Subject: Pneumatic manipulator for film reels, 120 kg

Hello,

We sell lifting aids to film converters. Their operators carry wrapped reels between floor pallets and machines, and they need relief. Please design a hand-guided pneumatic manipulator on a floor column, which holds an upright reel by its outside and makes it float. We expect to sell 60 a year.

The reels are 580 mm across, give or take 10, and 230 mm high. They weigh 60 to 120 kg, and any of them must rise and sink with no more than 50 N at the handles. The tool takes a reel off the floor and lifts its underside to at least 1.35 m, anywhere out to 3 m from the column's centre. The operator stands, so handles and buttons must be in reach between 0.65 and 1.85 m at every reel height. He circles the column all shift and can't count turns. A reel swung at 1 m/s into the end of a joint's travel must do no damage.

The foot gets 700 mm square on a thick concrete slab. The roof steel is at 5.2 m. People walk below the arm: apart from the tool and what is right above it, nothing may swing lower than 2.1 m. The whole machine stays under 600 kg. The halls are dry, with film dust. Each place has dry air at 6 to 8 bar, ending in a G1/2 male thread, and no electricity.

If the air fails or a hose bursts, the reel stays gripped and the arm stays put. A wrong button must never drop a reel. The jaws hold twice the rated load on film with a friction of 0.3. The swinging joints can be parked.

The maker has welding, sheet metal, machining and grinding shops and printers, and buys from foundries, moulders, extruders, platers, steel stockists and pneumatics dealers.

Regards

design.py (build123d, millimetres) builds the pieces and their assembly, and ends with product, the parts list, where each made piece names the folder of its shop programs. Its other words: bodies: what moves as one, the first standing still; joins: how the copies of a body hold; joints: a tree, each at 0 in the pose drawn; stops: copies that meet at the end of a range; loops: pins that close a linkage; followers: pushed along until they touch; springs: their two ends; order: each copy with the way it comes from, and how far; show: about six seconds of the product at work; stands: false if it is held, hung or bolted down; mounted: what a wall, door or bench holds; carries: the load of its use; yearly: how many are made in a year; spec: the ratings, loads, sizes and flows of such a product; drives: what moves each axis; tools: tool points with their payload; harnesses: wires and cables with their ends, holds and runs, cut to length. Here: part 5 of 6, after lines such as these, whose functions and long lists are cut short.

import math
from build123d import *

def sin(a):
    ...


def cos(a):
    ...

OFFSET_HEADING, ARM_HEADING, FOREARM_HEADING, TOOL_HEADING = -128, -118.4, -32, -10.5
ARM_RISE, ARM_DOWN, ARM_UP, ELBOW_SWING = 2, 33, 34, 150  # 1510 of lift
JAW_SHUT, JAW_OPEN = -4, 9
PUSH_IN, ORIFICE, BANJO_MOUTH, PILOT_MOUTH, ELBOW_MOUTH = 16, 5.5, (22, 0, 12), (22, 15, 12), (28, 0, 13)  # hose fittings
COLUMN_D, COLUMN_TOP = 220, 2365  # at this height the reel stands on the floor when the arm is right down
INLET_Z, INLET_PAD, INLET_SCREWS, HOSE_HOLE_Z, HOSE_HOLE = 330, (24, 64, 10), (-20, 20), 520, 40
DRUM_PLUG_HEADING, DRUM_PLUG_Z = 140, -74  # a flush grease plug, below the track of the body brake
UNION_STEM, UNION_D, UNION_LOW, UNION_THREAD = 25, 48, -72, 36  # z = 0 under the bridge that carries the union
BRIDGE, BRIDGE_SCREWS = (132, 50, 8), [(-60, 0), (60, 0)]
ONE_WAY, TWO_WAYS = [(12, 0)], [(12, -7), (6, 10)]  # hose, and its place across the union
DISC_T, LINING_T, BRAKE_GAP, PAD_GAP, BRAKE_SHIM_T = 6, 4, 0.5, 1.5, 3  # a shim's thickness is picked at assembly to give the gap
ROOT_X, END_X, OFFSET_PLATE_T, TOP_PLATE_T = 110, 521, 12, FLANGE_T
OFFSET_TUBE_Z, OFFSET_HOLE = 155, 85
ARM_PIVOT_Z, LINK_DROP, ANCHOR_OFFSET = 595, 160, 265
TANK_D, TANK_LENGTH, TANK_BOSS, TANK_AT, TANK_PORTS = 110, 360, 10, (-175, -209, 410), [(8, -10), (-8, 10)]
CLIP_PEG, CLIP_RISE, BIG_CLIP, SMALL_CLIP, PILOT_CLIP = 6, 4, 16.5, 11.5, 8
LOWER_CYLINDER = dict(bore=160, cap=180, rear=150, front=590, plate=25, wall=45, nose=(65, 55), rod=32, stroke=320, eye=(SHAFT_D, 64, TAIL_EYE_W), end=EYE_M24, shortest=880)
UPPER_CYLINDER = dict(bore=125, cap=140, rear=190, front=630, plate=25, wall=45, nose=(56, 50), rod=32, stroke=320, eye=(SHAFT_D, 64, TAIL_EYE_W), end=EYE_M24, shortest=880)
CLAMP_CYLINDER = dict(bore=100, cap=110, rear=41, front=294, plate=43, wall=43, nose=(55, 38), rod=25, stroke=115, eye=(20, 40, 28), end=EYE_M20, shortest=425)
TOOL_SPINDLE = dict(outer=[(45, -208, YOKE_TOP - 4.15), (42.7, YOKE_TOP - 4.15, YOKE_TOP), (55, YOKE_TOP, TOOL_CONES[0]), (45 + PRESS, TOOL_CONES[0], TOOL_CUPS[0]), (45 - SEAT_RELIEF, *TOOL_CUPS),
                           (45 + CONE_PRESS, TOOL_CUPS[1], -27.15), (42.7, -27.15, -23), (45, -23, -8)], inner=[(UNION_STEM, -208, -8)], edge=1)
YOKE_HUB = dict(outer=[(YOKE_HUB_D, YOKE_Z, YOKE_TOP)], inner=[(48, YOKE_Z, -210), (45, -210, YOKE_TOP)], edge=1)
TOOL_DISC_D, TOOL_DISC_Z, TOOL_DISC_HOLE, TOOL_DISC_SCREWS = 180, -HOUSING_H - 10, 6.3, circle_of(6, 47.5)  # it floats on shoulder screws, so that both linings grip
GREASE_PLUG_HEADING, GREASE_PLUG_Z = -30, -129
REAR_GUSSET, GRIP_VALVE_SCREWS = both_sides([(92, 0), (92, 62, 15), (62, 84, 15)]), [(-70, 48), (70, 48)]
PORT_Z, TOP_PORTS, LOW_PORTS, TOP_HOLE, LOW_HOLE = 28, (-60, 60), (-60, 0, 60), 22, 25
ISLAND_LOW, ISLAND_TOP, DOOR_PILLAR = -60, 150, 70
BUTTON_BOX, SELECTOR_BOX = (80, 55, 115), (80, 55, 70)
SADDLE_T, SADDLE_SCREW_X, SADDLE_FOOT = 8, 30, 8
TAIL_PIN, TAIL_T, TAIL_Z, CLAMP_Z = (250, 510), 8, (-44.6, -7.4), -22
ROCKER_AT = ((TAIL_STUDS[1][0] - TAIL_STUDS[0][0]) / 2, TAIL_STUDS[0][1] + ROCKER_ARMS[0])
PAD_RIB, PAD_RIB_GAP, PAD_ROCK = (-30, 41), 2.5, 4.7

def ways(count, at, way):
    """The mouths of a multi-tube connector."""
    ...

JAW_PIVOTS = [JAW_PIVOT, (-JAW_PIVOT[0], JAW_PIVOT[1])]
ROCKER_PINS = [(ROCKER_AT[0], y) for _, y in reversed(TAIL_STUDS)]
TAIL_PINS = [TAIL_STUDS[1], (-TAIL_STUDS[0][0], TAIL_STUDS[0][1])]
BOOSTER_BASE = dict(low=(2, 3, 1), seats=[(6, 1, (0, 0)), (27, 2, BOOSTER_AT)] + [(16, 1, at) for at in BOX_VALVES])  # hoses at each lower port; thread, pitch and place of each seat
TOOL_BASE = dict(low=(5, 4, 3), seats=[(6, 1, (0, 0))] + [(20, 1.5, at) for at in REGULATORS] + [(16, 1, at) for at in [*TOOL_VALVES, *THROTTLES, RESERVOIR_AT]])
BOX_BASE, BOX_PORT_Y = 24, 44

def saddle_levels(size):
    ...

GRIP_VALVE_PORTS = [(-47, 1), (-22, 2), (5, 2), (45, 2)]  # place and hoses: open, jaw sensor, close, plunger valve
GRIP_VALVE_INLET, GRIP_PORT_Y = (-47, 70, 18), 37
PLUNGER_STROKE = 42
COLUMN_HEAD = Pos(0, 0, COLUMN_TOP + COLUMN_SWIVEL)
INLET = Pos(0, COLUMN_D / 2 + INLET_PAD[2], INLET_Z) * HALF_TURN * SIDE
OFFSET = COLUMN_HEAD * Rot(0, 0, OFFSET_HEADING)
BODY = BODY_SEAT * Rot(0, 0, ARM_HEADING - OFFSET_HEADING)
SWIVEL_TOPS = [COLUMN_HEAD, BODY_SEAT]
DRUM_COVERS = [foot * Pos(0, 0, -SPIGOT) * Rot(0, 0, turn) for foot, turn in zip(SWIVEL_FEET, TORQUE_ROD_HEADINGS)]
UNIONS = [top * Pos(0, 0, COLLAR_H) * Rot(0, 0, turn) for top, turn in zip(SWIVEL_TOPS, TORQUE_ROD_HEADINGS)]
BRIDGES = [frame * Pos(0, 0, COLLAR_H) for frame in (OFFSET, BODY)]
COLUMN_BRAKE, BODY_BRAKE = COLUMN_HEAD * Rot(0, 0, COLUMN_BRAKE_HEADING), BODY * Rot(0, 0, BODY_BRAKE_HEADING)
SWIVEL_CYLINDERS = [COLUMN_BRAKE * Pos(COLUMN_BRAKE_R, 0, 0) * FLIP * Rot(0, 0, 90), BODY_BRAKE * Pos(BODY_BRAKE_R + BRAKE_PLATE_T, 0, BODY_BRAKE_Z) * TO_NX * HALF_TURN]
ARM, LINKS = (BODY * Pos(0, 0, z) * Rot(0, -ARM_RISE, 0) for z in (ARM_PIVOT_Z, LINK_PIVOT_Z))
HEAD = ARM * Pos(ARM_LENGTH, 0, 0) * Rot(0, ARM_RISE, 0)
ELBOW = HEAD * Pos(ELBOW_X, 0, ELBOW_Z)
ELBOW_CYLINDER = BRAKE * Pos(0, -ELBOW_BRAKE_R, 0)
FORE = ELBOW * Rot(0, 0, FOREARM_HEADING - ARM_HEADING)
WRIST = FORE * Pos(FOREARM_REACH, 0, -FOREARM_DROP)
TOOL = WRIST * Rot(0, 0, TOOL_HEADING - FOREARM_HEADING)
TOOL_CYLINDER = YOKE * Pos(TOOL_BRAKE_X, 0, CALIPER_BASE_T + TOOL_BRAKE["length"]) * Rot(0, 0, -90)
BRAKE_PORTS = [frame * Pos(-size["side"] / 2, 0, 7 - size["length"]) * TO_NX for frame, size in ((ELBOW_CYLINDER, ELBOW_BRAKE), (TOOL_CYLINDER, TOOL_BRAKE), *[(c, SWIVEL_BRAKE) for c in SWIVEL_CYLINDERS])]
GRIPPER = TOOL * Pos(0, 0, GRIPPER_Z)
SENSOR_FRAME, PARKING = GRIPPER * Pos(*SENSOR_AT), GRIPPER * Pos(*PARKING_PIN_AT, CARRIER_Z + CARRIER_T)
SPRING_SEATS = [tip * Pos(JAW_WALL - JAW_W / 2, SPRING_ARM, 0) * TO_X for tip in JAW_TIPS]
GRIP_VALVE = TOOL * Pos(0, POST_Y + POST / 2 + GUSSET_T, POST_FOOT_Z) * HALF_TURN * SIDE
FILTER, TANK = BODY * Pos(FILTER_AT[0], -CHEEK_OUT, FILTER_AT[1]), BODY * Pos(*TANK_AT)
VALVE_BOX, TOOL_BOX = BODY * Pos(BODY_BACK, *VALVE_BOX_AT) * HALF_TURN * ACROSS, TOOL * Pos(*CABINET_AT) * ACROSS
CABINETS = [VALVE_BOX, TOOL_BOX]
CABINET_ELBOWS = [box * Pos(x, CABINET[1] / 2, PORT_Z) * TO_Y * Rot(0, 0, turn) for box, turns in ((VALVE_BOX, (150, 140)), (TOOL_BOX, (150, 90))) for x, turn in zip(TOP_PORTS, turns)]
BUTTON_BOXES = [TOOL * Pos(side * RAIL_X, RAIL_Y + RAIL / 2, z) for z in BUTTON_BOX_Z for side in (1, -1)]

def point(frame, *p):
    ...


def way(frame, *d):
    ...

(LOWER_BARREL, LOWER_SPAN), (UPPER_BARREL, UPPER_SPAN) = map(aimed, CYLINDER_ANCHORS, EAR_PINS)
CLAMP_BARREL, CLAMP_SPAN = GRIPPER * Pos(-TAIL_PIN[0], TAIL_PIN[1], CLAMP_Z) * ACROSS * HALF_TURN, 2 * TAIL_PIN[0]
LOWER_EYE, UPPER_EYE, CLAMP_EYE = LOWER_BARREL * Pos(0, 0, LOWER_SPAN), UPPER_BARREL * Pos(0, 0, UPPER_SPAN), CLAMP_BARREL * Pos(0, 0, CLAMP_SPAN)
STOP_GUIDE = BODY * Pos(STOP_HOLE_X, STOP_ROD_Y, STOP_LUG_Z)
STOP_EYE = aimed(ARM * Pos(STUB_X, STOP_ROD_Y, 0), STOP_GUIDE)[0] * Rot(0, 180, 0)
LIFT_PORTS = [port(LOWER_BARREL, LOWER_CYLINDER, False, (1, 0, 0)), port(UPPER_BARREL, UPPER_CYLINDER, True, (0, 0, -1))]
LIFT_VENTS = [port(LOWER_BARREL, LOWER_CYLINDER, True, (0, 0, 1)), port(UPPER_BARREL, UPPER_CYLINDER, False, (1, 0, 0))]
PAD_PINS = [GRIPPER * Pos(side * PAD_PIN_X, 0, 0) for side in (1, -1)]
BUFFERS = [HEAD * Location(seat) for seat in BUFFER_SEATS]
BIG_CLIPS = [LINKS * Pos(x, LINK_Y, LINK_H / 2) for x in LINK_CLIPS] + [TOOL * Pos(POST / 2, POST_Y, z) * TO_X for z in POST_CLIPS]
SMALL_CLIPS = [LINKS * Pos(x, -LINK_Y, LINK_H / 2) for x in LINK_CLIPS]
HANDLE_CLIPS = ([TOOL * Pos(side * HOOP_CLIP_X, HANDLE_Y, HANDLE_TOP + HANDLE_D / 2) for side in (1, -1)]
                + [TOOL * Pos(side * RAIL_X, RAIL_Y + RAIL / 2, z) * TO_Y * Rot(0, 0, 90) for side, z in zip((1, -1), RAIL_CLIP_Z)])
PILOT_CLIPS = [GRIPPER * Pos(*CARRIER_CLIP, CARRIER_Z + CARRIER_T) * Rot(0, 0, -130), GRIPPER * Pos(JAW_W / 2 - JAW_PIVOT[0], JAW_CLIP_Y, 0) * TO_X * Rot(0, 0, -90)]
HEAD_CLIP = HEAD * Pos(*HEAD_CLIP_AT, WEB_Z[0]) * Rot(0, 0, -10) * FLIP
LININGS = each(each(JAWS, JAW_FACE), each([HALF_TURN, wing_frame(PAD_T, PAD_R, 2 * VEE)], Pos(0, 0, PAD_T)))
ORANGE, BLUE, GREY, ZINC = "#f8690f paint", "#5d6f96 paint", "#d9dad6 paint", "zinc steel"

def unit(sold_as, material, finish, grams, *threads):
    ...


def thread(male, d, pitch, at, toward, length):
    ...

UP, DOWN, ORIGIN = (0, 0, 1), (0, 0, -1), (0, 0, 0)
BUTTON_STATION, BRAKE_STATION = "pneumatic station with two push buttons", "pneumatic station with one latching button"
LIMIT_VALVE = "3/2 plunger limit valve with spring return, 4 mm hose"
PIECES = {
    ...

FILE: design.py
    "Head clip": unit("conduit clip 16 with long push-in peg", "PA6", "black plastic", 5),
    "Cabinet grommet": unit("rubber sleeve grommet 25 x 19 x 1.5", "rubber", "black rubber", 10),
    "Column grommet": unit("open rubber grommet 40 x 34 x 7.5", "rubber", "black rubber", 8),
    "Door pillar": unit("hexagon standoff M6 x 70, male and female", "steel", ZINC, 45, thread(True, 6, 1, ORIGIN, DOWN, 10), thread(False, 6, 1, (0, 0, DOOR_PILLAR), DOWN, 14)),
    "Door knob": unit("flat knurled knob 28 with stud M6 x 12", "steel", "black plastic", 12, thread(True, 6, 1, ORIGIN, DOWN, 12)),
    "Conduit clip": unit("conduit clip 16 with push-in peg", "PA6", "black plastic", 5),
    "Hose clip": unit("conduit clip 10 with push-in peg", "PA6", "black plastic", 4),
    "Handle clip": unit("conduit clip 10 with short push-in peg", "PA6", "black plastic", 4),
    "Carrier clip": unit("hose clip 8 with long push-in peg", "PA6", "#c9cbcc plastic", 3),
    "Jaw clip": unit("hose clip 8 with push-in peg", "PA6", "#c9cbcc plastic", 3),
    "Grip": unit("foam grip sleeve 32 x 800 for tube 25", "foam", "#26282b rubber", 60),
    "Hoop insert": unit("threaded tube insert M8 for round tube 25 x 2", "steel", ZINC, 30, thread(False, 8, 1.25, ORIGIN, UP, 20)),
    "Rail insert": unit("threaded tube insert M8 for square tube 25 x 2", "steel", ZINC, 35, thread(False, 8, 1.25, ORIGIN, UP, 20)),
    **{name: unit(sold_as, "PA6-GF30", "black plastic", grams, *[thread(False, 4, 0.7, (side * SADDLE_SCREW_X, 0, z), (0, 1, 0), 9) for z in saddle_levels(size) for side in (1, -1)])
       for name, sold_as, size, grams in (("Button box", BUTTON_STATION, BUTTON_BOX, 190), ("Selector box", BRAKE_STATION, SELECTOR_BOX, 110))},
    "Button box lid": unit(BUTTON_STATION, "PC", "#dcdde0 plastic", 70),
    "Selector box lid": unit(BRAKE_STATION, "PC", "#dcdde0 plastic", 50),
    "Push button": unit(BUTTON_STATION, "PA6", "dark grey plastic", 30),
    "Brake button": unit(BRAKE_STATION, "PA6", "#c0281e plastic", 30),
    "Grip valve": unit("5/2 grip valve with pilot check and release interlock, 10 bar", "aluminium", "aluminium", 520, *[thread(False, 10, 1.5, (x, y, 0), UP, 14) for x, y in GRIP_VALVE_SCREWS]),
    "Plunger valve": unit(LIMIT_VALVE, "aluminium", "#a9b4d0 paint", 190),
    "Plunger": unit(LIMIT_VALVE, "stainless steel", "stainless steel", 30),
    "Reel": {**unit("film-wrapped reel 580 x 230", "PET", "#6a6862 plastic", 80000), "prop": True},
    "Reel cover": {**unit("film-wrapped reel 580 x 230", "card", "#d6cab4 plastic", 300), "prop": True},
}
for name, male, steps, pitch in (("Tool spindle", True, TOOL_SPINDLE["outer"][::7], 1.5), ("Yoke hub", False, YOKE_HUB["inner"][1:], 1.5)):
    PIECES[name]["threads"] = [thread(male, d, pitch, (0, 0, z0), UP, z1 - z0) for d, z0, z1 in steps]


# ================================================================ order of assembly
def n(name, *numbers):
    """Copies by number; none is the first, and a pair (a, b) is a run."""
    return [f"{name}-{k}" for item in numbers or (1,) for k in (range(item[0], item[1] + 1) if isinstance(item, tuple) else (item,))]


def named(names):
    return [name if name[0] == "@" or name[-1].isdigit() else f"{name}-1" for name in (names.split(", ") if isinstance(names, str) else names)]


def put(names, source=None, travel=60):
    return {"put": named(names), **({"from": list(source), "travel": travel} if source else {})}


def group(name, *steps):
    return {"group": name, "steps": list(steps)}


def compass(frame):
    return [way(frame, *d) for d in ((1, 0, 0), (-1, 0, 0), (0, 1, 0), (0, -1, 0))]


AHEAD, BEHIND, LEFT, RIGHT = compass(BODY)
OUTWARD, INWARD = compass(OFFSET)[:2]
TOOL_X, TOOL_NX, TOOL_Y, TOOL_NY = compass(TOOL)
SIDES = (LEFT, RIGHT)


def pair(name, first, sides=SIDES, travel=40):
    return [put(n(name, first + k), side, travel) for k, side in enumerate(sides)]


def bearings(name, rings, first, sides, travel):
    return [put([f"{name} bearing {ring}-{first + k}" for ring in rings], side, travel) for k, side in enumerate(sides)]


def cups(name, first=1):
    return pair(f"{name} bearing cup", first, (UP, DOWN), 110)


def dress_spindle(name, seal, cone, source, travel):
    """On the bench: the seal goes onto its land, and the first cone, warmed to 80 C, drops to its shoulder. A split ring under the plate later pushes the seal home."""
    return [put(n(f"{name} seal", seal), source, travel), put(n(f"{name} bearing cone", cone), source, travel)]


def pivot_pair(first):
    return bearings("Pivot", ("outer ring", "inner ring"), first, SIDES, 30)


def pin_caps(first, sides=SIDES):
    return pair("Pin washer", first, sides) + pair("Pin screw", first, sides)


def cover_group(k, name):
    return group(f"{name.lower()} drum cover", put(n("Drum cover", k)), put(n("Drum grommet", k), UP, 20), put(f"{name} torque rod", UP, 30), put(n("Torque rod nut", 2 * k - 1), UP, 280), put(n("Torque rod nut", 2 * k), DOWN, 20))

def close_swivel(k, name):
    """The second cone slides on warm; the nut bears on its inner ring and sets the preload. No press is needed, and no force crosses the rollers."""
    return [put(n("Swivel bearing cone", 2 * k), DOWN, 80), put(n("Swivel lock nut", k), DOWN), put(f"@{name} drum cover", DOWN, 280), put(n("Drum cover screw", (4 * k - 3, 4 * k)), DOWN, 30),
            put(n("Grease plug", k), way(SWIVEL_TOPS[k - 1], cos(DRUM_PLUG_HEADING), sin(DRUM_PLUG_HEADING), 0), 20)]


def union_steps(k, name):
    """A union is plugged above its spindle and lowered in; it comes out the same way, on the standing machine."""
    return [group(name.lower(), put(n("Union bridge", k)), put(f"{name} body, {name} stem", DOWN, 40)), put(f"@{name.lower()}", UP, 200 if k == 1 else 110), put(n("Bridge screw", 2 * k - 1, 2 * k), UP, 30)]


def swivel_brake_steps(k):
    front, back = way(SWIVEL_CYLINDERS[k - 1]), way(SWIVEL_CYLINDERS[k - 1], *DOWN)
    return [group(f"swivel brake {k}", put(f"Swivel brake cylinder-{k}, Swivel brake piston-{k}"), put(n("Swivel brake pad", k), front, 30), put(n("Swivel pad lining", k), front, 20), put(n("Brake fitting", k + 2), way(BRAKE_PORTS[k + 1]), 20)),
            put(f"@swivel brake {k}", back, 40), put(n("Swivel brake screw", (4 * k - 3, 4 * k)), back, 90)]


def one_by_one(names, source, travel=60):
    return [put([name], source, travel) for name in names]


def cabinet_steps(k, name, base, valves, elbows):
    out, (inward, aside) = way(CABINETS[k - 1]), compass(CABINETS[k - 1])[:2]
    return [put(name, out), put(n("Cabinet grommet", (3 * k - 2, 3 * k)), DOWN, 20), group(f"valves {k}", put(base), put(valves, out)), put(f"@valves {k}", out, 140),
            put(n("Cabinet screw", (3 * k - 2, 3 * k)), out, 140), put(n("Wall screw", (4 * k - 3, 4 * k)) + n("Blanking plug", (3 * k - 2, 3 * k)), aside, 20), put(n("Wall nut", (4 * k - 3, 4 * k)), inward, 12),
            put(elbows, UP, 30), put(n("Door pillar", k), out, 100)]


def jaw_groups(k, side):
    out, inside = (TOOL_X, TOOL_NX) if k == 1 else (TOOL_NX, TOOL_X)
    return [group(f"{side} jaw", put(n("Jaw boss", k)), put(n("Jaw tail", 2 * k - 1), TOOL_Y), put(n("Jaw tail", 2 * k), TOOL_Y), put(n("Jaw arm", k), TOOL_NY), put(n("Jaw finger", k), TOOL_NY),
                  put(n("Jaw sleeve", k), UP, 90), put(n("Jaw bush", 2 * k - 1, 2 * k + 3), UP, 30), put(n("Jaw bush", 2 * k, 2 * k + 4), DOWN, 30),
                  put(n("Centring link", k), DOWN, 30), put(n("Shoulder screw", 3 + k), DOWN, 40),
                  put(n("Spring peg", k), way(SPRING_SEATS[k - 1], *DOWN), 20), put(n("Plate spring", k), way(SPRING_SEATS[k - 1]))),
            group(f"{side} jaw plate", put(n("Jaw plate", k)), put(n("Jaw bracket", 2 * k - 1, 2 * k), out), put(n("Jaw bracket rib", k), out, 100),
                  *([put("Sensor tab", out)] if k == 2 else []), put(n("Jaw lining", 2 * k - 1, 2 * k), inside),
                  *[put(n("Lining screw", (4 * j - 3, 4 * j)), way(LININGS[j - 1]), 20) for j in (2 * k - 1, 2 * k)])]


ORDER = [
    put("Base plate"), put("Column tube", UP), put(n("Base gusset", (1, 8)), UP, 2400), put("Column flange", UP), put("Inlet pad", (0, 1, 0), 20),
    put(n("Anchor stud", (1, 8)) + n("Jack screw", (1, 4)), UP, 40), put(n("Anchor washer", (1, 8)), UP), put(n("Anchor nut", (1, 8)), UP),
    put("Column grommet", (0, 1, 0), 20), put("Inlet valve", (0, 1, 0)), put(n("Inlet screw", 1, 2), (0, 1, 0)),

    group("offset link", put("Column spindle"), put("Offset foot", UP, 100), put("Offset root plate", UP), put(n("Offset root web", 1, 2), UP, 280), put(n("Offset root rib", 1, 2), UP, 280), put("Offset tube", OUTWARD),
          put("Offset end plate", OUTWARD), put("Offset top plate", OUTWARD), put(n("Offset nose rib", 1, 2), DOWN, 230), put("Lifting pad", UP),
          put("Lifting eye", way(OFFSET, 0, 1, 0)), put(n("Eye screw", 1, 2), way(OFFSET, 0, 1, 0), 40), *dress_spindle("Swivel", 1, 1, DOWN, 220)),
    cover_group(1, "Column"),
    group("column swivel", put("Column drum"), put("Column flange-2", DOWN), put("Disc ring", UP), put("Column disc", UP), *one_by_one(n("Column disc screw", (1, 4)), DOWN, 30),
          *cups("Swivel"), put("@offset link", UP, 220), *close_swivel(1, "column")),
    put("@column swivel", UP), *one_by_one(n("Flange bolt", (1, 8)), UP, 80), *one_by_one(n("Flange nut", (1, 8)), DOWN, 40),
    *union_steps(1, "Rotary union"),
    put("Column brake plate", way(COLUMN_BRAKE, 1, 0, 0), 130), put(n("Column brake screw", 1, 2), UP, 40), *swivel_brake_steps(1),
    group("column anvil", put("Column anvil"), put("Anvil lining-1", UP, 20), put("Anvil spacer-1", UP), put("Anvil shim-1", UP)), put("@column anvil", DOWN, 40), put(n("Anvil screw", 1, 2), DOWN, 45),

    group("body frame", put("Body spindle"), put("Body floor", UP, 100), put("Body brake plate", DOWN), put("Body cheek", LEFT), put("Service cheek", RIGHT), *pair("Window backing", 1, SIDES[::-1]),
          put("Body deck", UP, 900), put(n("Body rib", 1, 2), AHEAD), put("Back plate", BEHIND),
          put("Top tie", BEHIND), put(n("Stop lug", 1, 2), AHEAD), put("Lug backing", RIGHT), put(n("Valve box nut", (1, 3)), AHEAD, 20), put(n("Trim lug", 1, 2), LEFT), put(n("Trim lug", 3, 4), RIGHT),
          put("Floor washer", DOWN, 20), put("Floor screw", DOWN, 30), *dress_spindle("Swivel", 2, 3, DOWN, 170)),
    cover_group(2, "Body"),
    group("body swivel", put("Body drum"), put("Body flange", DOWN), *cups("Swivel", 3), put(n("Flange bolt", (9, 16)), UP, 80), put("@body frame", UP, 170), *close_swivel(2, "body")),
    put("@body swivel", UP), put(n("Flange nut", (9, 16)), DOWN, 40), *union_steps(2, "Twin union"), *swivel_brake_steps(2),

    group("lower links", put("Rear hub-2"), put(n("Link tube", 1, 2), way(LINKS, 1, 0, 0)), put(n("Link plate", 1, 2), way(LINKS, 1, 0, 0), 90), *pair("Link doubler", 1, SIDES[::-1]), *pivot_pair(3), *pair("Pivot shim", 3),
          put(n("Conduit clip", (1, 3)) + n("Hose clip", (1, 3)), way(LINKS), 20)),
    group("stop rod", put("Stop rod"), put("Stop buffer-1", way(STOP_EYE), 100), put("Stop nut-1", way(STOP_EYE), 100), put("Rod end nut", way(STOP_EYE)), put("Stop rod end, Stop rod end ball", way(STOP_EYE))),
    group("main arm", put("Arm tube"), put("Rear hub-1", way(ARM, -1, 0, 0)), put("Front hub", way(ARM, 1, 0, 0)), *pair("Hub wing", 1, travel=110), put("Stop stub", LEFT, 120),
          put(n("Arm ear", 1, 2), DOWN), put(n("Arm ear", 3, 4), UP), *pivot_pair(1), *pair("Pivot shim", 1), *pivot_pair(5), *pair("Pivot shim", 5),
          put("@stop rod", LEFT, 30), put("Stop rod washer", LEFT, 20), put("Stop rod screw", LEFT, 30)),
    put("@lower links", UP, 600), put("@main arm", way(STOP_EYE), 450), *pair("Pivot strap", 1), put(n("Body pin", 1, 2), LEFT, 340), *pin_caps(1), *pin_caps(3), *pair("Strap screw", 1),
    put(n("Trim screw", 1, 2), AHEAD, 40), put(n("Trim screw", 3, 4), BEHIND, 40),

    group("elbow brake", put("Brake plate"), put("Elbow brake cylinder, Elbow brake piston", DOWN), put(n("Brake screw", (3, 6)), UP, 30), put("Elbow brake pad", UP, 30), put("Pad lining-1", UP, 20), put("Brake fitting-1", BEHIND, 20)),
    group("elbow stop", put("Stop bridge"), put("Stop block", UP), *pair("Buffer peg", 1, [way(seat) for seat in BUFFERS]), *pair("Elbow buffer", 1, [way(seat) for seat in BUFFERS])),
    group("elbow head", put("Elbow sleeve"), put("Head web-1", DOWN), put("Head web-2", UP), *pair("Head cheek", 1), *pair("Head boss", 1), *pivot_pair(7), *pair("Pivot shim", 7),
          *cups("Elbow"), *pair("Cheek screw", 1), put("Head clip", DOWN, 30), put("Left stop bracket", LEFT), put("Right stop bracket", RIGHT), put(n("Stop bracket screw", 1, 3), LEFT, 30),
          put(n("Stop bracket screw", 2, 4), RIGHT, 30), put(n("Stop dowel", 1, 2), UP, 20), put("@elbow stop", UP), put(n("Stop web screw", 1, 2), UP, 30),
          put(n("Stop wing screw", 1, 2), UP, 30), put("@elbow brake", RIGHT), put(n("Brake screw", 1, 2), UP, 40)),
    put("@elbow head", AHEAD, 150), put("Head pin", LEFT, 220), *pin_caps(5), put("Link pin", LEFT, 250), *pair("Link cap", 1), *pair("Link cap screw", 1),

    group("lower cylinder", put("Lower cylinder, Lower cylinder rod"), put("Lift rod end-1, Lift rod end ball-1", way(LOWER_BARREL)), put("Blocking valve-1", way(LIFT_PORTS[0]), 20), put("Silencer-1", way(LIFT_VENTS[0]), 20)),
    group("upper cylinder", put("Upper cylinder, Upper cylinder rod"), put("Lift rod end-2, Lift rod end ball-2", way(UPPER_BARREL)), put("Blocking valve-2", way(LIFT_PORTS[1]), 20), put("Silencer-2", way(LIFT_VENTS[1]), 20)),
    {"put": ["@lower cylinder"], "path": [[0, 0, -90], list(Vector(AHEAD) * 200)]}, put("@upper cylinder", UP, 200),
    *[{"put": n("Shaft spacer", k + 1), "path": [[0, 0, -155], list(Vector(side) * -60), list(Vector(BEHIND) * 200)]} for k, side in enumerate(SIDES)], put(n("Shaft spacer", 3, 4), UP, 150), put(n("Cross shaft", 1, 2), LEFT, 340),
    put(n("Shaft plate", 1, 3), LEFT, 30), put(n("Shaft plate", 2, 4), RIGHT, 30), put(n("Shaft plate screw", (1, 4), (9, 12)), LEFT, 30), put(n("Shaft plate screw", (5, 8), (13, 16)), RIGHT, 30),
    put(n("Ear spacer", 1, 2), DOWN), put(n("Ear spacer", 3, 4), UP), put(n("Ear pin", 1, 2), LEFT, 100), *pin_caps(7), *pin_caps(9),
    put("Stop buffer-2", way(STOP_EYE, *DOWN), 80), put("Stop nut-2", way(STOP_EYE, *DOWN), 80),

    group("forearm", put("Forearm root"), put("Elbow spindle", DOWN), put("Stop dog", DOWN), put("Forearm boom", UP), put("Forearm cap", way(FORE, -1, 0, 0)), put("Forearm brace", way(FORE, 1, 0, 0)),
          put("Forearm joint plate", DOWN), put("Forearm upright", DOWN), put("Forearm flange", DOWN), put("Elbow disc", DOWN, 220),
          put(n("Elbow disc screw", (1, 6)), DOWN, 50), put("Hose liner", DOWN, 250), *dress_spindle("Elbow", 1, 1, DOWN, 200)),
    put("@forearm", UP, 230), put("Elbow bearing cone-2", DOWN, 110), put("Elbow lock nut", DOWN, 90), put("Anvil shim-2", RIGHT), put("Anvil spacer-2", RIGHT),
    group("elbow anvil", put("Elbow anvil"), put("Anvil lining-2", DOWN, 20)), put("@elbow anvil", UP), put(n("Anvil screw", 3, 4), UP),

    put("Filter regulator, Filter knob", RIGHT, 90), put(n("Filter screw", 1, 2), RIGHT), put("Air tank", RIGHT), put(n("Tank screw", (1, 4)), RIGHT, 30), put("Safety valve", UP, 20),
    *cabinet_steps(1, "Valve box", "Booster manifold", n("Flow amplifier") + n("Logic valve", (1, 4)), "Trunk elbow-1, Lift elbow"),
    put("Elbow cover", AHEAD, 220), *one_by_one(n("Cover washer", 1, 2), AHEAD, 20), put(n("Cover screw", 1, 2), AHEAD, 30), *pair("Cover side screw", 1),

    group("caliper frame", put("Caliper base"), *pair("Caliper cheek", 1, (TOOL_Y, TOOL_NY)), put("Tool brake cylinder, Tool brake piston", UP, 110), put("Tool brake pad", UP), put("Pad lining-2", UP, 20), put("Brake fitting-2", TOOL_Y, 20),
          put("Caliper tie", UP, 30), *pair("Tie screw", 1, (TOOL_Y, TOOL_NY))),
    group("caliper hook", put("Tool anvil"), *pair("Caliper hook", 1, (TOOL_Y, TOOL_NY)), put("Anvil lining-3", DOWN)),
    group("yoke", put("Yoke plate"), put("Yoke hub", UP), put(n("Yoke cheek", 1, 2), DOWN), put(n("Plumb screw", 1, 2), UP), put(n("Plumb nut", 1, 2), DOWN)),
    group("tool spindle", put("Tool spindle"), *dress_spindle("Tool", 1, 2, UP, 150)),
    group("tool swivel", put("Tool housing"), put("Grease plug-3", way(WRIST, cos(GREASE_PLUG_HEADING), sin(GREASE_PLUG_HEADING), 0), 20), *cups("Tool"), put("@tool spindle", DOWN, 160), put("Tool bearing cone-1", UP), put("Tool lock nut", UP), put("Tool disc", DOWN, 80),
          put(n("Tool disc screw", (1, 6)), DOWN, 30), put("@yoke", DOWN), put("Hub lock screw", TOOL_NY, 30), put("Tool union body, Tool union stem", UP)),
    put("@tool swivel", DOWN), *one_by_one(n("Tool bolt", (1, 8)), UP), *one_by_one(n("Tool nut", (1, 8)), DOWN, 25),
    put("@caliper frame", TOOL_NX, 100), put(n("Caliper screw", 1, 2), DOWN), put("@caliper hook", TOOL_NX, 100), put(n("Hook screw", 1, 3), TOOL_Y, 20), put(n("Hook screw", 2, 4), TOOL_NY, 20),

    group("post", put("Hanger tube"), put("Hanger sleeve", TOOL_X, 100), put("Hanger cap", TOOL_NY), put(n("Plumb pad", 1, 2), UP, 20), put("Post tube", DOWN), put("Post foot", DOWN), put("Front gusset", TOOL_NY), put("Rear gusset", TOOL_Y),
          put(n("Cabinet boss", (1, 3)), TOOL_X), put(n("Conduit clip", 4, 5), TOOL_X, 20), put("Grip valve", TOOL_Y), *one_by_one(n("Grip valve washer", 1, 2), TOOL_NY, 20), *one_by_one(n("Grip valve screw", 1, 2), TOOL_NY, 30)),
    put("@post", DOWN, 100), put("Yoke pin", TOOL_X, 130), *pin_caps(11, (TOOL_NX, TOOL_X)),

    *jaw_groups(1, "right"), *jaw_groups(2, "left"),
    group("clamp cylinder", put("Clamp cylinder, Clamp cylinder rod, Jaw sensor"), put("Clamp rod end, Clamp rod end ball", TOOL_X), put("Clamp check valve, Clamp fitting", TOOL_Y, 20)),
    group("gripper", put("Carrier plate"), put("Rocker post", DOWN), put("Carrier web", DOWN), put("Carrier rib, Carrier strut", TOOL_Y, 200), put("Carrier lower plate", DOWN),
          put("Rocker", TOOL_Y, 180), put("Shoulder screw-1", DOWN), put("@right jaw", TOOL_X, 520), put("@left jaw", TOOL_NX, 480), put(n("Shoulder screw", 2, 3), DOWN),
          put(n("Jaw pin", 1, 2), DOWN, 120), put(n("Keeper plate", 1, 2), DOWN, 20), put(n("Pin screw", 21, 22) + n("Keeper screw", 1, 2), DOWN, 30),
          put("@clamp cylinder", TOOL_Y, 120), put(n("Clamp shim", 1, 2), TOOL_Y), put(n("Clamp pin", 1, 2), UP), *pin_caps(17, (UP, DOWN)), *pin_caps(19, (UP, DOWN)),
          put("@right jaw plate", TOOL_NX, 100), put("@left jaw plate", TOOL_X, 100), put(n("Pad pin", 1, 2), UP, 100), *pin_caps(13, (UP, DOWN)), *pin_caps(15, (UP, DOWN)),
          put("Plunger valve, Plunger", TOOL_NY, 90), put(n("Plunger valve screw", 1, 2), TOOL_NY), put("Carrier clip", UP, 20), put("Jaw clip", TOOL_X, 20),
          put("Parking pin", UP), put("Parking washer", UP), put("Parking nut", UP), put("Carrier nut", UP), put("Carrier bolt", UP)),
    put("@gripper", DOWN), put(n("Foot screw", (1, 4)), UP, 30),

    group("handle frame", put("Handle hoop"), put(n("Rail cap", 1, 2), TOOL_NY), put(n("Handle rail", 1, 2), TOOL_NY), put("Cross rod", TOOL_NY), put("Upper stay, Lower stay", TOOL_NY), put(n("Stay plate", 1, 2), TOOL_NY),
          put(n("Grip", 1, 2), DOWN, 830), put(n("Hoop insert", 1, 2) + n("Rail insert", 1, 2), DOWN, 30), put("Bottom bar", DOWN, 20), put(n("Bottom bar screw", (1, 4)), DOWN, 30),
          *[put(n("Button box", k) + n("Button box lid", k) + n("Push button", 2 * k - 1, 2 * k), TOOL_Y) for k in (1, 2, 3, 4)], *[put(n("Selector box", k) + n("Selector box lid", k) + n("Brake button", k), TOOL_Y) for k in (1, 2)],
          put(n("Box saddle", (1, 12)), TOOL_NY, 40), put(n("Saddle screw", (1, 24)), TOOL_NY, 40), put(n("Handle clip", 1, 2), UP, 20), put(n("Handle clip", 3, 4), TOOL_Y, 20)),
    put("@handle frame", TOOL_Y, 150), put(n("Clamp plate", 1, 2), TOOL_NY, 30), put(n("Clamp screw", (1, 8)), TOOL_NY, 100),
    *cabinet_steps(2, "Cabinet", "Manifold", n("Regulator", (1, 3)) + n("Logic valve", (5, 10)) + n("Throttle", 1, 2) + n("Pilot reservoir"), "Trunk elbow-2, Cabinet elbow"),
    put("Valve box door", BEHIND), put("Door knob-1", BEHIND, 30), put("Cabinet door", TOOL_X), put("Door knob-2", TOOL_X, 30),
    put("Reel, Reel cover", DOWN, 260),
]

# ================================================================ bodies and joins
ALL_COPIES = [name for entry in ORDER for step in entry.get("steps", [entry]) for name in step["put"] if name[0] != "@"]


def every(names):
    """All copies of the pieces named; a name with a number stands for itself."""
    return [copy for name in names.split(", ") for copy in ALL_COPIES if name in (copy, copy.rpartition("-")[0])]


def caps(*numbers):
    return n("Pin washer", *numbers) + n("Pin screw", *numbers)


def cabinet_parts(k):
    counts = {"Cabinet screw": 3, "Cabinet grommet": 3, "Blanking plug": 3, "Wall screw": 4, "Wall nut": 4, "Trunk elbow": 1, "Door pillar": 1, "Door knob": 1}
    return [copy for name, count in counts.items() for copy in n(name, (count * (k - 1) + 1, count * k))]


def swivel_parts(k):
    """What turns with a swivel's spindle."""
    return (every(f"Swivel lock nut-{k}, Union bridge-{k}, Swivel brake cylinder-{k}, Brake fitting-{k + 2}") + n("Swivel bearing cone", 2 * k - 1, 2 * k)
            + n("Bridge screw", 2 * k - 1, 2 * k) + n("Swivel brake screw", (4 * k - 3, 4 * k)))


def jaw_parts(k):
    return (every(f"Jaw boss-{k}, Jaw arm-{k}, Jaw finger-{k}, Jaw sleeve-{k}, Clamp pin-{k}, Spring peg-{k}, Plate spring-{k}") + n("Jaw tail", 2 * k - 1, 2 * k) + n("Jaw bush", 2 * k - 1, 2 * k, 2 * k + 3, 2 * k + 4)
            + n("Shoulder screw", 3 + k) + caps(15 + 2 * k, 16 + 2 * k))


def jaw_plate_parts(k):
    return every(f"Jaw plate-{k}, Jaw bracket rib-{k}, Pad pin-{k}") + n("Jaw bracket", 2 * k - 1, 2 * k) + n("Jaw lining", 2 * k - 1, 2 * k) + caps(11 + 2 * k, 12 + 2 * k) + n("Lining screw", (8 * k - 7, 8 * k))


BODIES = {
    "column": every("Base plate, Column tube"),
    "offset": every("Column spindle, Offset foot, Offset root plate, Offset root rib, Offset root web, Offset tube, Offset end plate, Offset top plate, Offset nose rib, Lifting pad, Lifting eye, Eye screw")
    + every("Column brake plate, Column brake screw, Column anvil, Anvil shim-1, Anvil spacer-1, Anvil lining-1, Anvil screw-1, Anvil screw-2")
    + every("Rotary union stem, Body drum, Body flange, Swivel seal-2, Grease plug-2, Drum cover-2, Drum grommet-2, Body torque rod, Torque rod nut-3, Torque rod nut-4, Twin union body")
    + swivel_parts(1) + n("Swivel bearing cup", 3, 4) + n("Drum cover screw", (5, 8)) + n("Flange bolt", (9, 16)) + n("Flange nut", (9, 16)),
    "column pad": every("Swivel brake piston-1, Swivel brake pad-1, Swivel pad lining-1"),
    "body pad": every("Swivel brake piston-2, Swivel brake pad-2, Swivel pad lining-2"),
    "body": every("Body spindle, Body floor, Body deck, Body brake plate, Body cheek, Service cheek, Window backing, Body rib, Back plate, Top tie, Stop lug, Lug backing, Trim lug, Trim screw, Pivot strap, Strap screw, Body pin, Cross shaft, Shaft spacer, Shaft plate, Shaft plate screw")
    + every("Floor washer, Floor screw, Twin union stem, Booster manifold, Filter regulator, Filter knob, Filter screw, Air tank, Tank screw, Safety valve, Valve box, Valve box nut, Valve box door, Flow amplifier, Lift elbow")
    + swivel_parts(2) + n("Logic valve", (1, 4)) + n("Pivot bearing inner ring", (1, 4)) + n("Pivot shim", (1, 4)) + caps((1, 4)) + cabinet_parts(1),
    "main arm": every("Arm tube, Rear hub-1, Front hub, Hub wing, Arm ear, Ear spacer, Ear pin, Lift rod end ball, Stop stub, Stop rod end ball, Stop rod washer, Stop rod screw") + n("Pivot bearing outer ring", 1, 2, 5, 6) + caps((7, 10)),
    "lower links": every("Rear hub-2, Link tube, Link plate, Link doubler, Link pin, Link cap, Link cap screw") + n("Pivot bearing outer ring", 3, 4) + n("Pivot bearing inner ring", 7, 8) + n("Pivot shim", 7, 8)
    + n("Conduit clip", (1, 3)) + n("Hose clip", (1, 3)),
    "lower barrel": every("Lower cylinder, Blocking valve-1, Silencer-1"),
    "lower rod": every("Lower cylinder rod, Lift rod end-1"),
    "upper barrel": every("Upper cylinder, Blocking valve-2, Silencer-2"),
    "upper rod": every("Upper cylinder rod, Lift rod end-2"),
    "stop rod": every("Stop rod, Stop rod end, Rod end nut, Stop nut, Stop buffer"),
    "elbow head": every("Head cheek, Head web, Head boss, Head pin, Elbow sleeve, Elbow bearing cup, Elbow seal, Elbow cover, Cover screw, Cover washer, Cover side screw, Left stop bracket, Right stop bracket, Stop bracket screw")
    + every("Stop bridge, Stop block, Stop dowel, Stop web screw, Stop wing screw")
    + every("Buffer peg, Elbow buffer, Brake plate, Brake screw, Elbow brake cylinder, Brake fitting-1, Anvil shim-2, Anvil spacer-2, Elbow anvil, Anvil lining-2, Anvil screw-3, Anvil screw-4, Cheek screw, Head clip")
    + n("Pivot bearing inner ring", 5, 6) + n("Pivot bearing outer ring", 7, 8) + n("Pivot shim", 5, 6) + caps(5, 6),
    "elbow pad": every("Elbow brake piston, Elbow brake pad, Pad lining-1"),
    "forearm": every("Elbow spindle, Elbow bearing cone, Elbow lock nut, Forearm root, Stop dog, Hose liner, Elbow disc, Elbow disc screw, Forearm boom, Forearm cap, Forearm brace, Forearm joint plate, Forearm upright")
    + every("Forearm flange, Tool union body, Tool housing, Grease plug-3, Tool bolt, Tool nut, Tool bearing cup, Tool seal, Tool disc screw"),
    "tool": every("Tool spindle, Tool bearing cone, Tool lock nut, Tool union stem, Caliper tie, Tie screw, Yoke hub, Hub lock screw, Yoke plate, Yoke cheek, Yoke pin, Plumb screw, Plumb nut")
    + every("Caliper base, Caliper cheek, Caliper hook, Hook screw, Tool anvil, Anvil lining-3, Tool brake cylinder, Brake fitting-2, Carrier clip, Caliper screw, Cabinet, Cabinet door, Cabinet elbow, Manifold, Regulator, Throttle, Pilot reservoir")
    + every("Hanger tube, Hanger cap, Hanger sleeve, Plumb pad, Post tube, Post foot, Front gusset, Rear gusset, Cabinet boss, Foot screw, Grip valve, Grip valve screw, Grip valve washer")
    + every("Handle hoop, Handle rail, Rail cap, Upper stay, Lower stay, Cross rod, Stay plate, Clamp plate, Clamp screw, Grip, Hoop insert, Rail insert, Bottom bar, Bottom bar screw")
    + every("Button box, Button box lid, Selector box, Selector box lid, Push button, Brake button, Box saddle, Saddle screw")
    + every("Carrier plate, Carrier lower plate, Carrier web, Carrier rib, Carrier strut, Rocker post, Shoulder screw-1, Jaw pin, Keeper plate, Keeper screw, Parking pin, Parking washer, Parking nut, Carrier bolt, Carrier nut")
    + every("Reel, Reel cover")  # only the jaws' friction holds the reel, which is set down before they open
    + n("Pin screw", 21, 22) + caps(11, 12) + cabinet_parts(2) + n("Logic valve", (5, 10)) + n("Conduit clip", 4, 5) + every("Handle clip"),
    "tool disc": every("Tool disc"),
    "tool pad": every("Tool brake piston, Tool brake pad, Pad lining-2"),
    "right jaw": jaw_parts(1) + every("Clamp rod end ball, Clamp shim"),
    "left jaw": jaw_parts(2) + n("Jaw clip"),
    "right jaw plate": jaw_plate_parts(1),
    "left jaw plate": jaw_plate_parts(2) + every("Sensor tab, Plunger valve, Plunger valve screw"),
    "plunger": every("Plunger"),
    "clamp barrel": every("Clamp cylinder, Clamp check valve, Clamp fitting, Jaw sensor"),
    "clamp rod": every("Clamp cylinder rod, Clamp rod end"),
    "rocker": every("Rocker") + n("Shoulder screw", 2, 3),
    "right link": every("Centring link-1"),
    "left link": every("Centring link-2"),
}


def joined(how, table):
    return [[named(first)[0], copy, how] for first, others in table.items() for copy in (every(others) if isinstance(others, str) else others)]


JOINS = [
    *joined("weld", {  # MAG fillet and butt welds
        "Column tube": "Base plate, Base gusset, Column flange-1, Inlet pad", "Base plate": "Base gusset", "Column drum": "Column flange-2, Disc ring", "Body drum": "Body flange",
        "Offset foot": "Column spindle, Offset root plate, Offset root rib, Offset root web", "Offset root plate": "Offset root rib, Offset root web", "Offset tube": "Offset root plate, Offset end plate, Lifting pad",
        "Offset end plate": "Offset top plate, Offset nose rib", "Offset top plate": "Offset nose rib", "Column spindle": "Offset root web",
        "Body floor": "Body spindle, Body cheek, Service cheek, Body rib, Back plate, Body brake plate, Window backing", "Body deck": "Body spindle, Body cheek, Service cheek, Body rib, Back plate",
        "Body cheek": "Window backing-1, Body rib-1, Back plate, Top tie, Stop lug-1, Lug backing, Trim lug-1, Trim lug-2", "Service cheek": "Window backing-2, Body rib-2, Back plate, Top tie, Stop lug-2, Trim lug-3, Trim lug-4",
        "Body rib-1": "Stop lug-1, Lug backing", "Body rib-2": "Stop lug-2", "Back plate": "Valve box nut",
        "Arm tube": "Rear hub-1, Front hub, Hub wing, Stop stub, Arm ear", "Rear hub-1": "Hub wing", "Rear hub-2": "Link tube",
        "Link tube-1": "Link plate-1, Link doubler-1", "Link tube-2": "Link plate-2, Link doubler-2", "Link plate-1": "Link doubler-1", "Link plate-2": "Link doubler-2",
        "Elbow sleeve": "Head web", "Head cheek-1": "Head web, Head boss-1", "Head cheek-2": "Head web, Head boss-2", "Stop block": "Stop bridge, Buffer peg",
        "Forearm root": "Elbow spindle, Stop dog, Forearm boom", "Forearm boom": "Forearm cap, Forearm brace", "Forearm joint plate": "Forearm brace, Forearm upright", "Forearm upright": "Forearm flange",
        "Yoke plate": "Yoke hub, Yoke cheek", "Caliper base": "Caliper cheek", "Tool anvil": "Caliper hook",
        "Hanger tube": "Hanger sleeve, Hanger cap, Plumb pad, Post tube, Cabinet boss-1, Cabinet boss-2", "Post tube": "Post foot, Front gusset, Rear gusset, Cabinet boss-3", "Post foot": "Front gusset, Rear gusset",
        "Handle hoop": "Rail cap, Upper stay", "Rail cap-1": "Handle rail-1", "Rail cap-2": "Handle rail-2", "Cross rod": "Handle rail, Lower stay", "Upper stay": "Stay plate-1", "Lower stay": "Stay plate-2",
        "Carrier plate": "Rocker post, Carrier web, Carrier rib, Carrier strut", "Carrier lower plate": "Carrier web, Carrier rib, Carrier strut",
        "Jaw boss-1": "Jaw arm-1, Jaw tail-1, Jaw tail-2", "Jaw boss-2": "Jaw arm-2, Jaw tail-3, Jaw tail-4", "Jaw finger-1": "Jaw arm-1, Jaw sleeve-1", "Jaw finger-2": "Jaw arm-2, Jaw sleeve-2",
        "Jaw plate-1": n("Jaw bracket", 1, 2), "Jaw plate-2": n("Jaw bracket", 3, 4) + n("Sensor tab"), "Jaw bracket rib-1": n("Jaw bracket", 1, 2), "Jaw bracket rib-2": n("Jaw bracket", 3, 4)}),
    *joined("press", {
        "Column drum": n("Swivel bearing cup", 1, 2) + n("Swivel seal", 1), "Body drum": n("Swivel bearing cup", 3, 4) + n("Swivel seal", 2),
        "Column spindle": n("Swivel bearing cone", 1, 2), "Body spindle": n("Swivel bearing cone", 3, 4), "Stop rod": "Stop buffer",
        "Rear hub-1": n("Pivot bearing outer ring", 1, 2), "Rear hub-2": n("Pivot bearing outer ring", 3, 4), "Front hub": n("Pivot bearing outer ring", 5, 6),
        "Head boss-1": n("Pivot bearing outer ring", 7), "Head boss-2": n("Pivot bearing outer ring", 8), "Buffer peg-1": "Elbow buffer-1", "Buffer peg-2": "Elbow buffer-2",
        "Elbow sleeve": "Elbow bearing cup, Elbow seal", "Elbow spindle": "Elbow bearing cone, Hose liner", "Tool housing": "Tool bearing cup, Tool seal", "Tool spindle": "Tool bearing cone",
        "Jaw boss-1": n("Jaw bush", 1, 2), "Jaw boss-2": n("Jaw bush", 3, 4), "Jaw sleeve-1": n("Jaw bush", 5, 6), "Jaw sleeve-2": n("Jaw bush", 7, 8),
        "Handle hoop": "Grip, Hoop insert", "Handle rail-1": "Rail insert-1", "Handle rail-2": "Rail insert-2",
        "Booster manifold": "Trunk elbow-1, Lift elbow", "Manifold": "Trunk elbow-2, Cabinet elbow"}),  # the elbows are held by the collets of push-in ports
    *joined("snap", {
        "Link tube-1": n("Conduit clip", (1, 3)), "Link tube-2": n("Hose clip", (1, 3)), "Post tube": n("Conduit clip", 4, 5), "Carrier plate": "Carrier clip", "Jaw arm-2": "Jaw clip", "Head web": "Head clip",
        "Handle hoop": n("Handle clip", 1, 2), "Handle rail-1": "Handle clip-3", "Handle rail-2": "Handle clip-4"}),
    *joined("clamp", {
        "Post tube": "Stay plate, Clamp plate",
        "Handle rail-1": n("Box saddle", 1, 2, 5, 6), "Handle rail-2": n("Box saddle", 3, 4, (7, 12))}),
    *joined("glue", {
        **{f"Pivot bearing inner ring-{k}": f"Pivot shim-{k}" for k in range(1, 9)},  # on a mandrel, with retaining compound, so that they stay put while a hub enters its fork
        "Swivel brake pad-1": "Swivel pad lining-1", "Swivel brake pad-2": "Swivel pad lining-2",
        "Column anvil": "Anvil lining-1", "Elbow anvil": "Anvil lining-2", "Tool anvil": "Anvil lining-3", "Elbow brake pad": "Pad lining-1", "Tool brake pad": "Pad lining-2",
        "Jaw plate-1": n("Jaw lining", 1, 2), "Jaw plate-2": n("Jaw lining", 3, 4)}),
]


# ================================================================ joints
def joint(kind, name, on, moves, frame, axis, limits=None, **more):
    return {"name": name, "type": kind, "on": on, "moves": moves, "at": point(frame), "axis": list(axis), **({"range": [round(v, 2) for v in limits]} if limits else {}), **more}


def loop(a, b, frame, axis):
    return {"between": [a, b], "at": point(frame), "axis": list(axis)}


def stroke(size, span):
    return size["shortest"] - span, size["shortest"] + size["stroke"] - span


LIFT_RANGE = (-ARM_DOWN - ARM_RISE, ARM_UP - ARM_RISE)  # from buffer to buffer; both pistons are then in their end cushions, 10 or more short of their caps
ELBOW_RANGE = [round(side * ELBOW_SWING - FOREARM_HEADING + ARM_HEADING, 2) for side in (-1, 1)]
JOINTS = [
    joint("hinge", "column swivel", "column", "offset", COLUMN_HEAD, UP),  # endless, so it has no stop
    joint("slide", "column brake", "offset", "column pad", SWIVEL_CYLINDERS[0], DOWN, (0, PAD_GAP)),  # goes on until the slotted disc has sprung against the far lining
    joint("hinge", "body swivel", "offset", "body", BODY, UP),
    joint("slide", "body brake", "body", "body pad", SWIVEL_CYLINDERS[1], way(SWIVEL_CYLINDERS[1]), (0, PAD_GAP)),
    joint("hinge", "lift", "body", "main arm", ARM, RIGHT, LIFT_RANGE),
    joint("hinge", "link pivot", "body", "lower links", LINKS, RIGHT),
    joint("hinge", "head pivot", "main arm", "elbow head", HEAD, LEFT),
    joint("hinge", "lower anchor", "body", "lower barrel", LOWER_BARREL, RIGHT),
    joint("slide", "lower stroke", "lower barrel", "lower rod", LOWER_BARREL * Pos(0, 0, LOWER_CYLINDER["front"]), way(LOWER_BARREL), stroke(LOWER_CYLINDER, LOWER_SPAN)),
    joint("hinge", "upper anchor", "body", "upper barrel", UPPER_BARREL, RIGHT),
    joint("slide", "upper stroke", "upper barrel", "upper rod", UPPER_BARREL * Pos(0, 0, UPPER_CYLINDER["front"]), way(UPPER_BARREL), stroke(UPPER_CYLINDER, UPPER_SPAN)),
    joint("hinge", "stop rod eye", "main arm", "stop rod", STOP_EYE, LEFT),
    joint("hinge", "elbow", "elbow head", "forearm", ELBOW, UP, ELBOW_RANGE),
    joint("slide", "elbow brake", "elbow head", "elbow pad", ELBOW_CYLINDER, UP, (0, PAD_GAP)),  # goes on until the slotted disc has sprung against the far lining
    joint("hinge", "tool swivel", "forearm", "tool", TOOL, UP),  # endless, so it has no stop
    joint("slide", "tool brake", "tool", "tool pad", TOOL_CYLINDER, UP, (0, 2 * PAD_GAP)),
    joint("slide", "tool disc float", "forearm", "tool disc", WRIST * Pos(0, 0, TOOL_DISC_Z), UP, (0, PAD_GAP)),
    joint("hinge", "jaws", "tool", "right jaw", GRIPPER * Pos(*JAW_PIVOTS[0]), UP, (JAW_SHUT, JAW_OPEN)),
    joint("hinge", "left jaw pivot", "tool", "left jaw", GRIPPER * Pos(*JAW_PIVOTS[1]), DOWN),
    joint("hinge", "rocker pivot", "tool", "rocker", GRIPPER * Pos(*ROCKER_AT, TAIL_Z[0]), UP),
    joint("hinge", "right link pin", "rocker", "right link", GRIPPER * Pos(*ROCKER_PINS[0], TAIL_Z[0]), UP),
    joint("hinge", "left link pin", "rocker", "left link", GRIPPER * Pos(*ROCKER_PINS[1], TAIL_Z[0]), UP),
    joint("hinge", "clamp anchor", "left jaw", "clamp barrel", CLAMP_BARREL, UP),
    joint("slide", "clamp stroke", "clamp barrel", "clamp rod", CLAMP_BARREL * Pos(0, 0, CLAMP_CYLINDER["front"]), TOOL_X, stroke(CLAMP_CYLINDER, CLAMP_SPAN)),
    joint("hinge", "right plate rock", "right jaw", "right jaw plate", PAD_PINS[0], UP, (-PAD_ROCK, PAD_ROCK), after={"jaws": JAW_OPEN}),
    joint("hinge", "left plate rock", "left jaw", "left jaw plate", PAD_PINS[1], DOWN, (-PAD_ROCK, PAD_ROCK), after={"jaws": JAW_OPEN}),
    joint("slide", "plunger", "left jaw plate", "plunger", SENSOR_FRAME * Pos(-11, 0, 0), UP, (0, PLUNGER_STROKE)),
]
LOOPS = [
    loop("lower links", "elbow head", HEAD * Pos(0, 0, -LINK_DROP), LEFT),
    loop("lower rod", "main arm", LOWER_EYE, LEFT),
    loop("upper rod", "main arm", UPPER_EYE, LEFT),
    {**loop("stop rod", "body", STOP_GUIDE, LEFT), "type": "slot", "along": way(STOP_EYE)},
    loop("right link", "right jaw", GRIPPER * Pos(*TAIL_PINS[0], TAIL_Z[0]), UP),
    loop("left link", "left jaw", GRIPPER * Pos(*TAIL_PINS[1], TAIL_Z[0]), UP),
    loop("clamp rod", "right jaw", CLAMP_EYE, UP),
]

# Air at 7 bar (8 at most) is the only supply. Lift: (14.07 + 8.03) kN on levers of 0.265 m with the arm level, less 1 bar that the booster and hoses take at full speed.
# Levers and load moment shrink alike toward the ends of the swing, so that 3.1 bar balance the empty tool and 5 bar the rated load at any height.
# The pistons' seals (0.03 bar) and the pivots (15 N m) leave about 30 N at the handles.
# Jaws: 5.5 kN between both tails, on levers of 0.24 m: 1320 N m on each jaw and 4.9 kN at each jaw plate. With a friction of 0.3 they hold twice the rated load from 5.6 bar.
# Brakes, with a friction of 0.4: column 450 N m, body 150, elbow 200, tool 75. The swivels and the elbow are turned by hand.
DRIVES = [
    {"joint": "lift", "by": ["Lower cylinder-1", "Lower cylinder rod-1"], "rated": 5000, "peak": 5700, "speed": 18, "brake": True},  # both cylinders drive it, and its brake is their blocking valves
    {"joint": "jaws", "by": ["Clamp cylinder-1", "Clamp cylinder rod-1"], "rated": 1320, "peak": 1500, "speed": 8},
    *[{"joint": f"{name} brake", "by": [f"Swivel brake cylinder-{k}", f"Swivel brake piston-{k}"], "rated": 3400, "peak": 3900, "speed": 10} for k, name in enumerate(("column", "body"), 1)],
    {"joint": "elbow brake", "by": ["Elbow brake cylinder-1", "Elbow brake piston-1"], "rated": 2100, "peak": 2400, "speed": 10},
    {"joint": "tool brake", "by": ["Tool brake cylinder-1", "Tool brake piston-1"], "rated": 1300, "peak": 1500, "speed": 10},
]


# ================================================================ hoses
# Air, 5 to 8 bar, and 6 or more for the rated load: inlet valve, column, both rotary unions, filter regulator, check valve, tank, valve box.
# Valve box: the booster feeds both lift cylinders through their blocking valves. Its four valves: low supply, blocking pilots, swivel brakes, elbow brake.
# Trunk: supply out to the tool; the lift pilot and the run pilot back from it.
# Cabinet: regulators for empty balance, greatest load and grip. Its six valves: up, down, load selector, unloaded, release, tool brake.
# Right-hand buttons: up and down fill and vent the pilot reservoir through the throttles, until a reel of any weight floats. There is no step of pressure.
# Left-hand buttons: grip and release.
# "Gripped" comes back from the grip valve while the clamp has its pressure and the jaw sensor shows that the jaws have not shut on nothing.
# Only then does the load selector pass the reservoir to the lift pilot. Without it the reservoir is vented and the arm has its empty balance: empty jaws can't be thrown up.
# Release needs "set down" from the plunger valve and the reservoir down at the empty balance. In mid-air the button changes neither grip nor lift.
# The check valve on the clamp's own port keeps the grip if a hose bursts; only the open line unseats it.
# The two red buttons are in series in the brake signal's line.
# Either of them, a burst trunk or a failing supply vents the run pilot: the blocking valves shut, and the tank's air sets all four brakes.
# Each hose has its own way in the connectors; the galleries inside bought valves are left out
def fitting(on, frame, at, out, mouths=()):
    pins = {"pins": {str(k): point(frame, *mouth) for k, mouth in enumerate(mouths, 1)}} if len(mouths) > 1 else {}
    return {"on": on, "by": "fitting", "at": point(frame, *at), "out": way(frame, *out), **pins}


def connector(on, frame, at, out, count):
    return fitting(on, frame, at, out, ways(count, at, out))


def twin(on, frame, first, second, out):
    return fitting(on, frame, (Vector(first) + Vector(second)) / 2, out, [first, second])


CLIPS = {"Head clip": ([HEAD_CLIP], BIG_CLIP), "Conduit clip": (BIG_CLIPS, BIG_CLIP), "Hose clip": (SMALL_CLIPS, SMALL_CLIP), "Handle clip": (HANDLE_CLIPS, SMALL_CLIP),
         "Carrier clip": (PILOT_CLIPS[:1], PILOT_CLIP), "Jaw clip": (PILOT_CLIPS[1:], PILOT_CLIP)}


def clip(name, k=1, forward=1):
    frame, bore_d = CLIPS[name][0][k - 1], CLIPS[name][1]
    return {"by": f"{name}-{k}", "at": point(frame, 0, 0, bore_d + CLIP_RISE), "along": way(frame, forward, 0, 0)}


def via(frame, *points):
    return [point(frame, *p) for p in points]


def run(start, route, end, cover, holds):
    """The route lists free lengths, points that the fitter leads it through, and clips, which are entered in holds."""
    steps = []
    for item in [start, *route, *[end] * bool(end)]:
        if isinstance(item, dict):
            holds[item["by"]] = item
        steps.append(item["by"] if isinstance(item, dict) else item)
    return {"via": steps, "cover": cover} if cover else steps


def harness(name, hoses, start, route, end, cover=None, after="Door pillar-2", bare=None):
    """With a bare route, the cover ends at the last clip, and the hoses go on loose, so that they can twist."""
    holds, last = {}, route[-1]["by"] if bare else "to"
    runs = [run("from", route, None if bare else "to", cover, holds)] + ([run(last, bare, "to", None, holds)] if bare else [])
    return {"name": name, "after": after, "ends": {"from": start, "to": end}, "runs": runs, "holds": holds,
            "cables": [{"kind": f"black PU hose, {duty}", "d": d, "from": "from", "to": "to"} for duty, d in hoses.items()]}


def manifold_port(k, port):
    name, size = (("Booster manifold-1", BOOSTER_BASE), ("Manifold-1", TOOL_BASE))[k - 1]
    return connector(name, CABINETS[k - 1], (LOW_PORTS[port], ISLAND_LOW - PUSH_IN, PORT_Z), (0, -1, 0), size["low"][port])


def brake_outlet(k):
    at, out = (LOW_PORTS[1], ISLAND_LOW - PUSH_IN, PORT_Z), (0, -1, 0)
    return fitting("Booster manifold-1", VALVE_BOX, ways(BOOSTER_BASE["low"][1], at, out)[k], out)


def elbow_mouth(name, k, count):
    return connector(name, CABINET_ELBOWS[k - 1], ELBOW_MOUTH, (1, 0, 0), count)


def piloted_banjo(name, frame):
    return twin(name, frame, BANJO_MOUTH, PILOT_MOUTH, (1, 0, 0))


def union_mouth(k, stem, passage=0):
    name, passages = (("Rotary union", ONE_WAY), ("Twin union", TWO_WAYS))[k - 1]
    y = passages[passage][1]
    return fitting(f"{name} stem-1", BRIDGES[k - 1], (0, y, BRIDGE[2] + PUSH_IN), UP) if stem else fitting(f"{name} body-1", UNIONS[k - 1], (0, y, UNION_LOW - PUSH_IN), DOWN)


def filter_port(side):
    return fitting("Filter regulator-1", FILTER, (side * (31 + PUSH_IN), -36, 0), (side, 0, 0))


def tank_port(k):
    return fitting("Air tank-1", TANK, (*TANK_PORTS[k], -TANK_LENGTH / 2 - PUSH_IN), DOWN)


def box_port(lid, frame, size, side):
    return fitting(lid, frame, (0, BOX_PORT_Y, side * (size[2] / 2 + 8)), (0, 0, side))


def button_port(k, side):
    return box_port(f"Button box lid-{k}", BUTTON_BOXES[k - 1], BUTTON_BOX, side)


def grip_port(k):
    x, count = GRIP_VALVE_PORTS[k]
    return connector("Grip valve-1", GRIP_VALVE, (x, GRIP_PORT_Y, 34 + PUSH_IN), UP, count)


def brake_port(k):
    return fitting(f"Brake fitting-{k}", BRAKE_PORTS[k - 1], (0, 0, PUSH_IN), UP)


SUPPLY, TRUNK, PILOTS = {"supply": 12}, {"supply": 6, "lift pilot": 4, "run pilot": 4}, {"supply": 3, "signal 1": 3, "signal 2": 3}
LIFT, BRAKE_PILOTS = {"lift": 12, "blocking pilot": 4}, {**PILOTS, "brake signal": 3}
WIDE, NARROW = "conduit 12", "conduit 8"
HARNESSES = [
    harness("Column hose", SUPPLY, fitting("Inlet valve-1", INLET, (12, 32 + PUSH_IN, 30), (0, 1, 0)),  # its slack lets the union be lifted out of the spindle
            [2450, *via(Location(), (8, 168, HOSE_HOLE_Z - 55), (0, COLUMN_D / 2, HOSE_HOLE_Z), *[(40 * sin(90 * k), 40 * cos(90 * k), HOSE_HOLE_Z + 140 * k - 160) for k in range(2, 13)]), point(DRUM_COVERS[0])],
            union_mouth(1, False), after="Flange nut-8"),
    harness("Offset hose", SUPPLY, union_mouth(1, True), [1015, *via(OFFSET, (25, 0, 172), (ROOT_X, 0, 180), (END_X, -7, OFFSET_TUBE_Z), (665, -7, 190)), point(DRUM_COVERS[1], 0, -7, 0)], union_mouth(2, False)),
    harness("Column brake hose", {"column brake": 6}, union_mouth(2, False, 1),
            [1345, point(DRUM_COVERS[1], 0, 9, 0), *via(OFFSET, (660, 14, 195), (END_X, 18, OFFSET_TUBE_Z), (ROOT_X, 24, OFFSET_TUBE_Z), (-30, 24, 135), (-95, -20, 125), (-80, -110, 105), (-58, -175, 78), (-75, -200, 64))], brake_port(3)),
    harness("Filter hose", SUPPLY, union_mouth(2, True), [420, *via(BODY, (-18, -17, 170), (-75, -55, 180), (-128, -105, 135), (-128, -160, 135), (-70, -186, 158))], filter_port(-1)),
    harness("Tank hose", SUPPLY, filter_port(1), [570, *via(BODY, (125, -188, 155), (152, -195, 110), (115, -208, 62), (20, -222, 62), (-105, -222, 105))], tank_port(0)),
    harness("Valve box hose", SUPPLY, tank_port(1), [350, *via(BODY, (-180, -180, 165), (-160, -130, 160), (-138, -90, 215))], manifold_port(1, 2)),
    harness("Lower cylinder hose", LIFT, manifold_port(1, 0), [590, *via(BODY, (-125, 38, 225), (-70, 50, 160), (20, 48, 128), (115, 15, 165))], piloted_banjo("Blocking valve-1", LIFT_PORTS[0])),
    harness("Upper cylinder hose", LIFT, elbow_mouth("Lift elbow-1", 2, 2), [995, *via(BODY, (-55, -35, 655), (20, 45, 730), (55, 72, 830), (80, 62, 925), (170, 35, 965), (350, 5, 958))],
            piloted_banjo("Blocking valve-2", LIFT_PORTS[1])),
    harness("Body brake hose", {"body brake": 6}, brake_outlet(1), [390, *via(BODY, (-139, -31, 240), (-160, -55, 150), (-168, -98, 70))], brake_port(4)),
    harness("Column brake feed", {"column brake": 6}, brake_outlet(2), [345, *via(BODY, (-134, -18, 240), (-110, -10, 195), (-45, 8, 180))], union_mouth(2, True, 1)),
    harness("Elbow brake hose", {"brake": 6}, brake_outlet(0),
            [860, *via(BODY, (-125, -32, 225), (-90, -65, 205), (-62, -98, 270), (-62, -104, 420), (0, -105, 495), (120, -105, 495)), clip("Hose clip", 1), 391, clip("Hose clip", 2), 401, clip("Hose clip", 3),
             630, *via(HEAD, (-215, -132, -140), (-170, -138, -200), (-105, -138, -240), (-45, -138, -195), (-20, -140, -100), (15, -142, -5))], brake_port(1), NARROW),
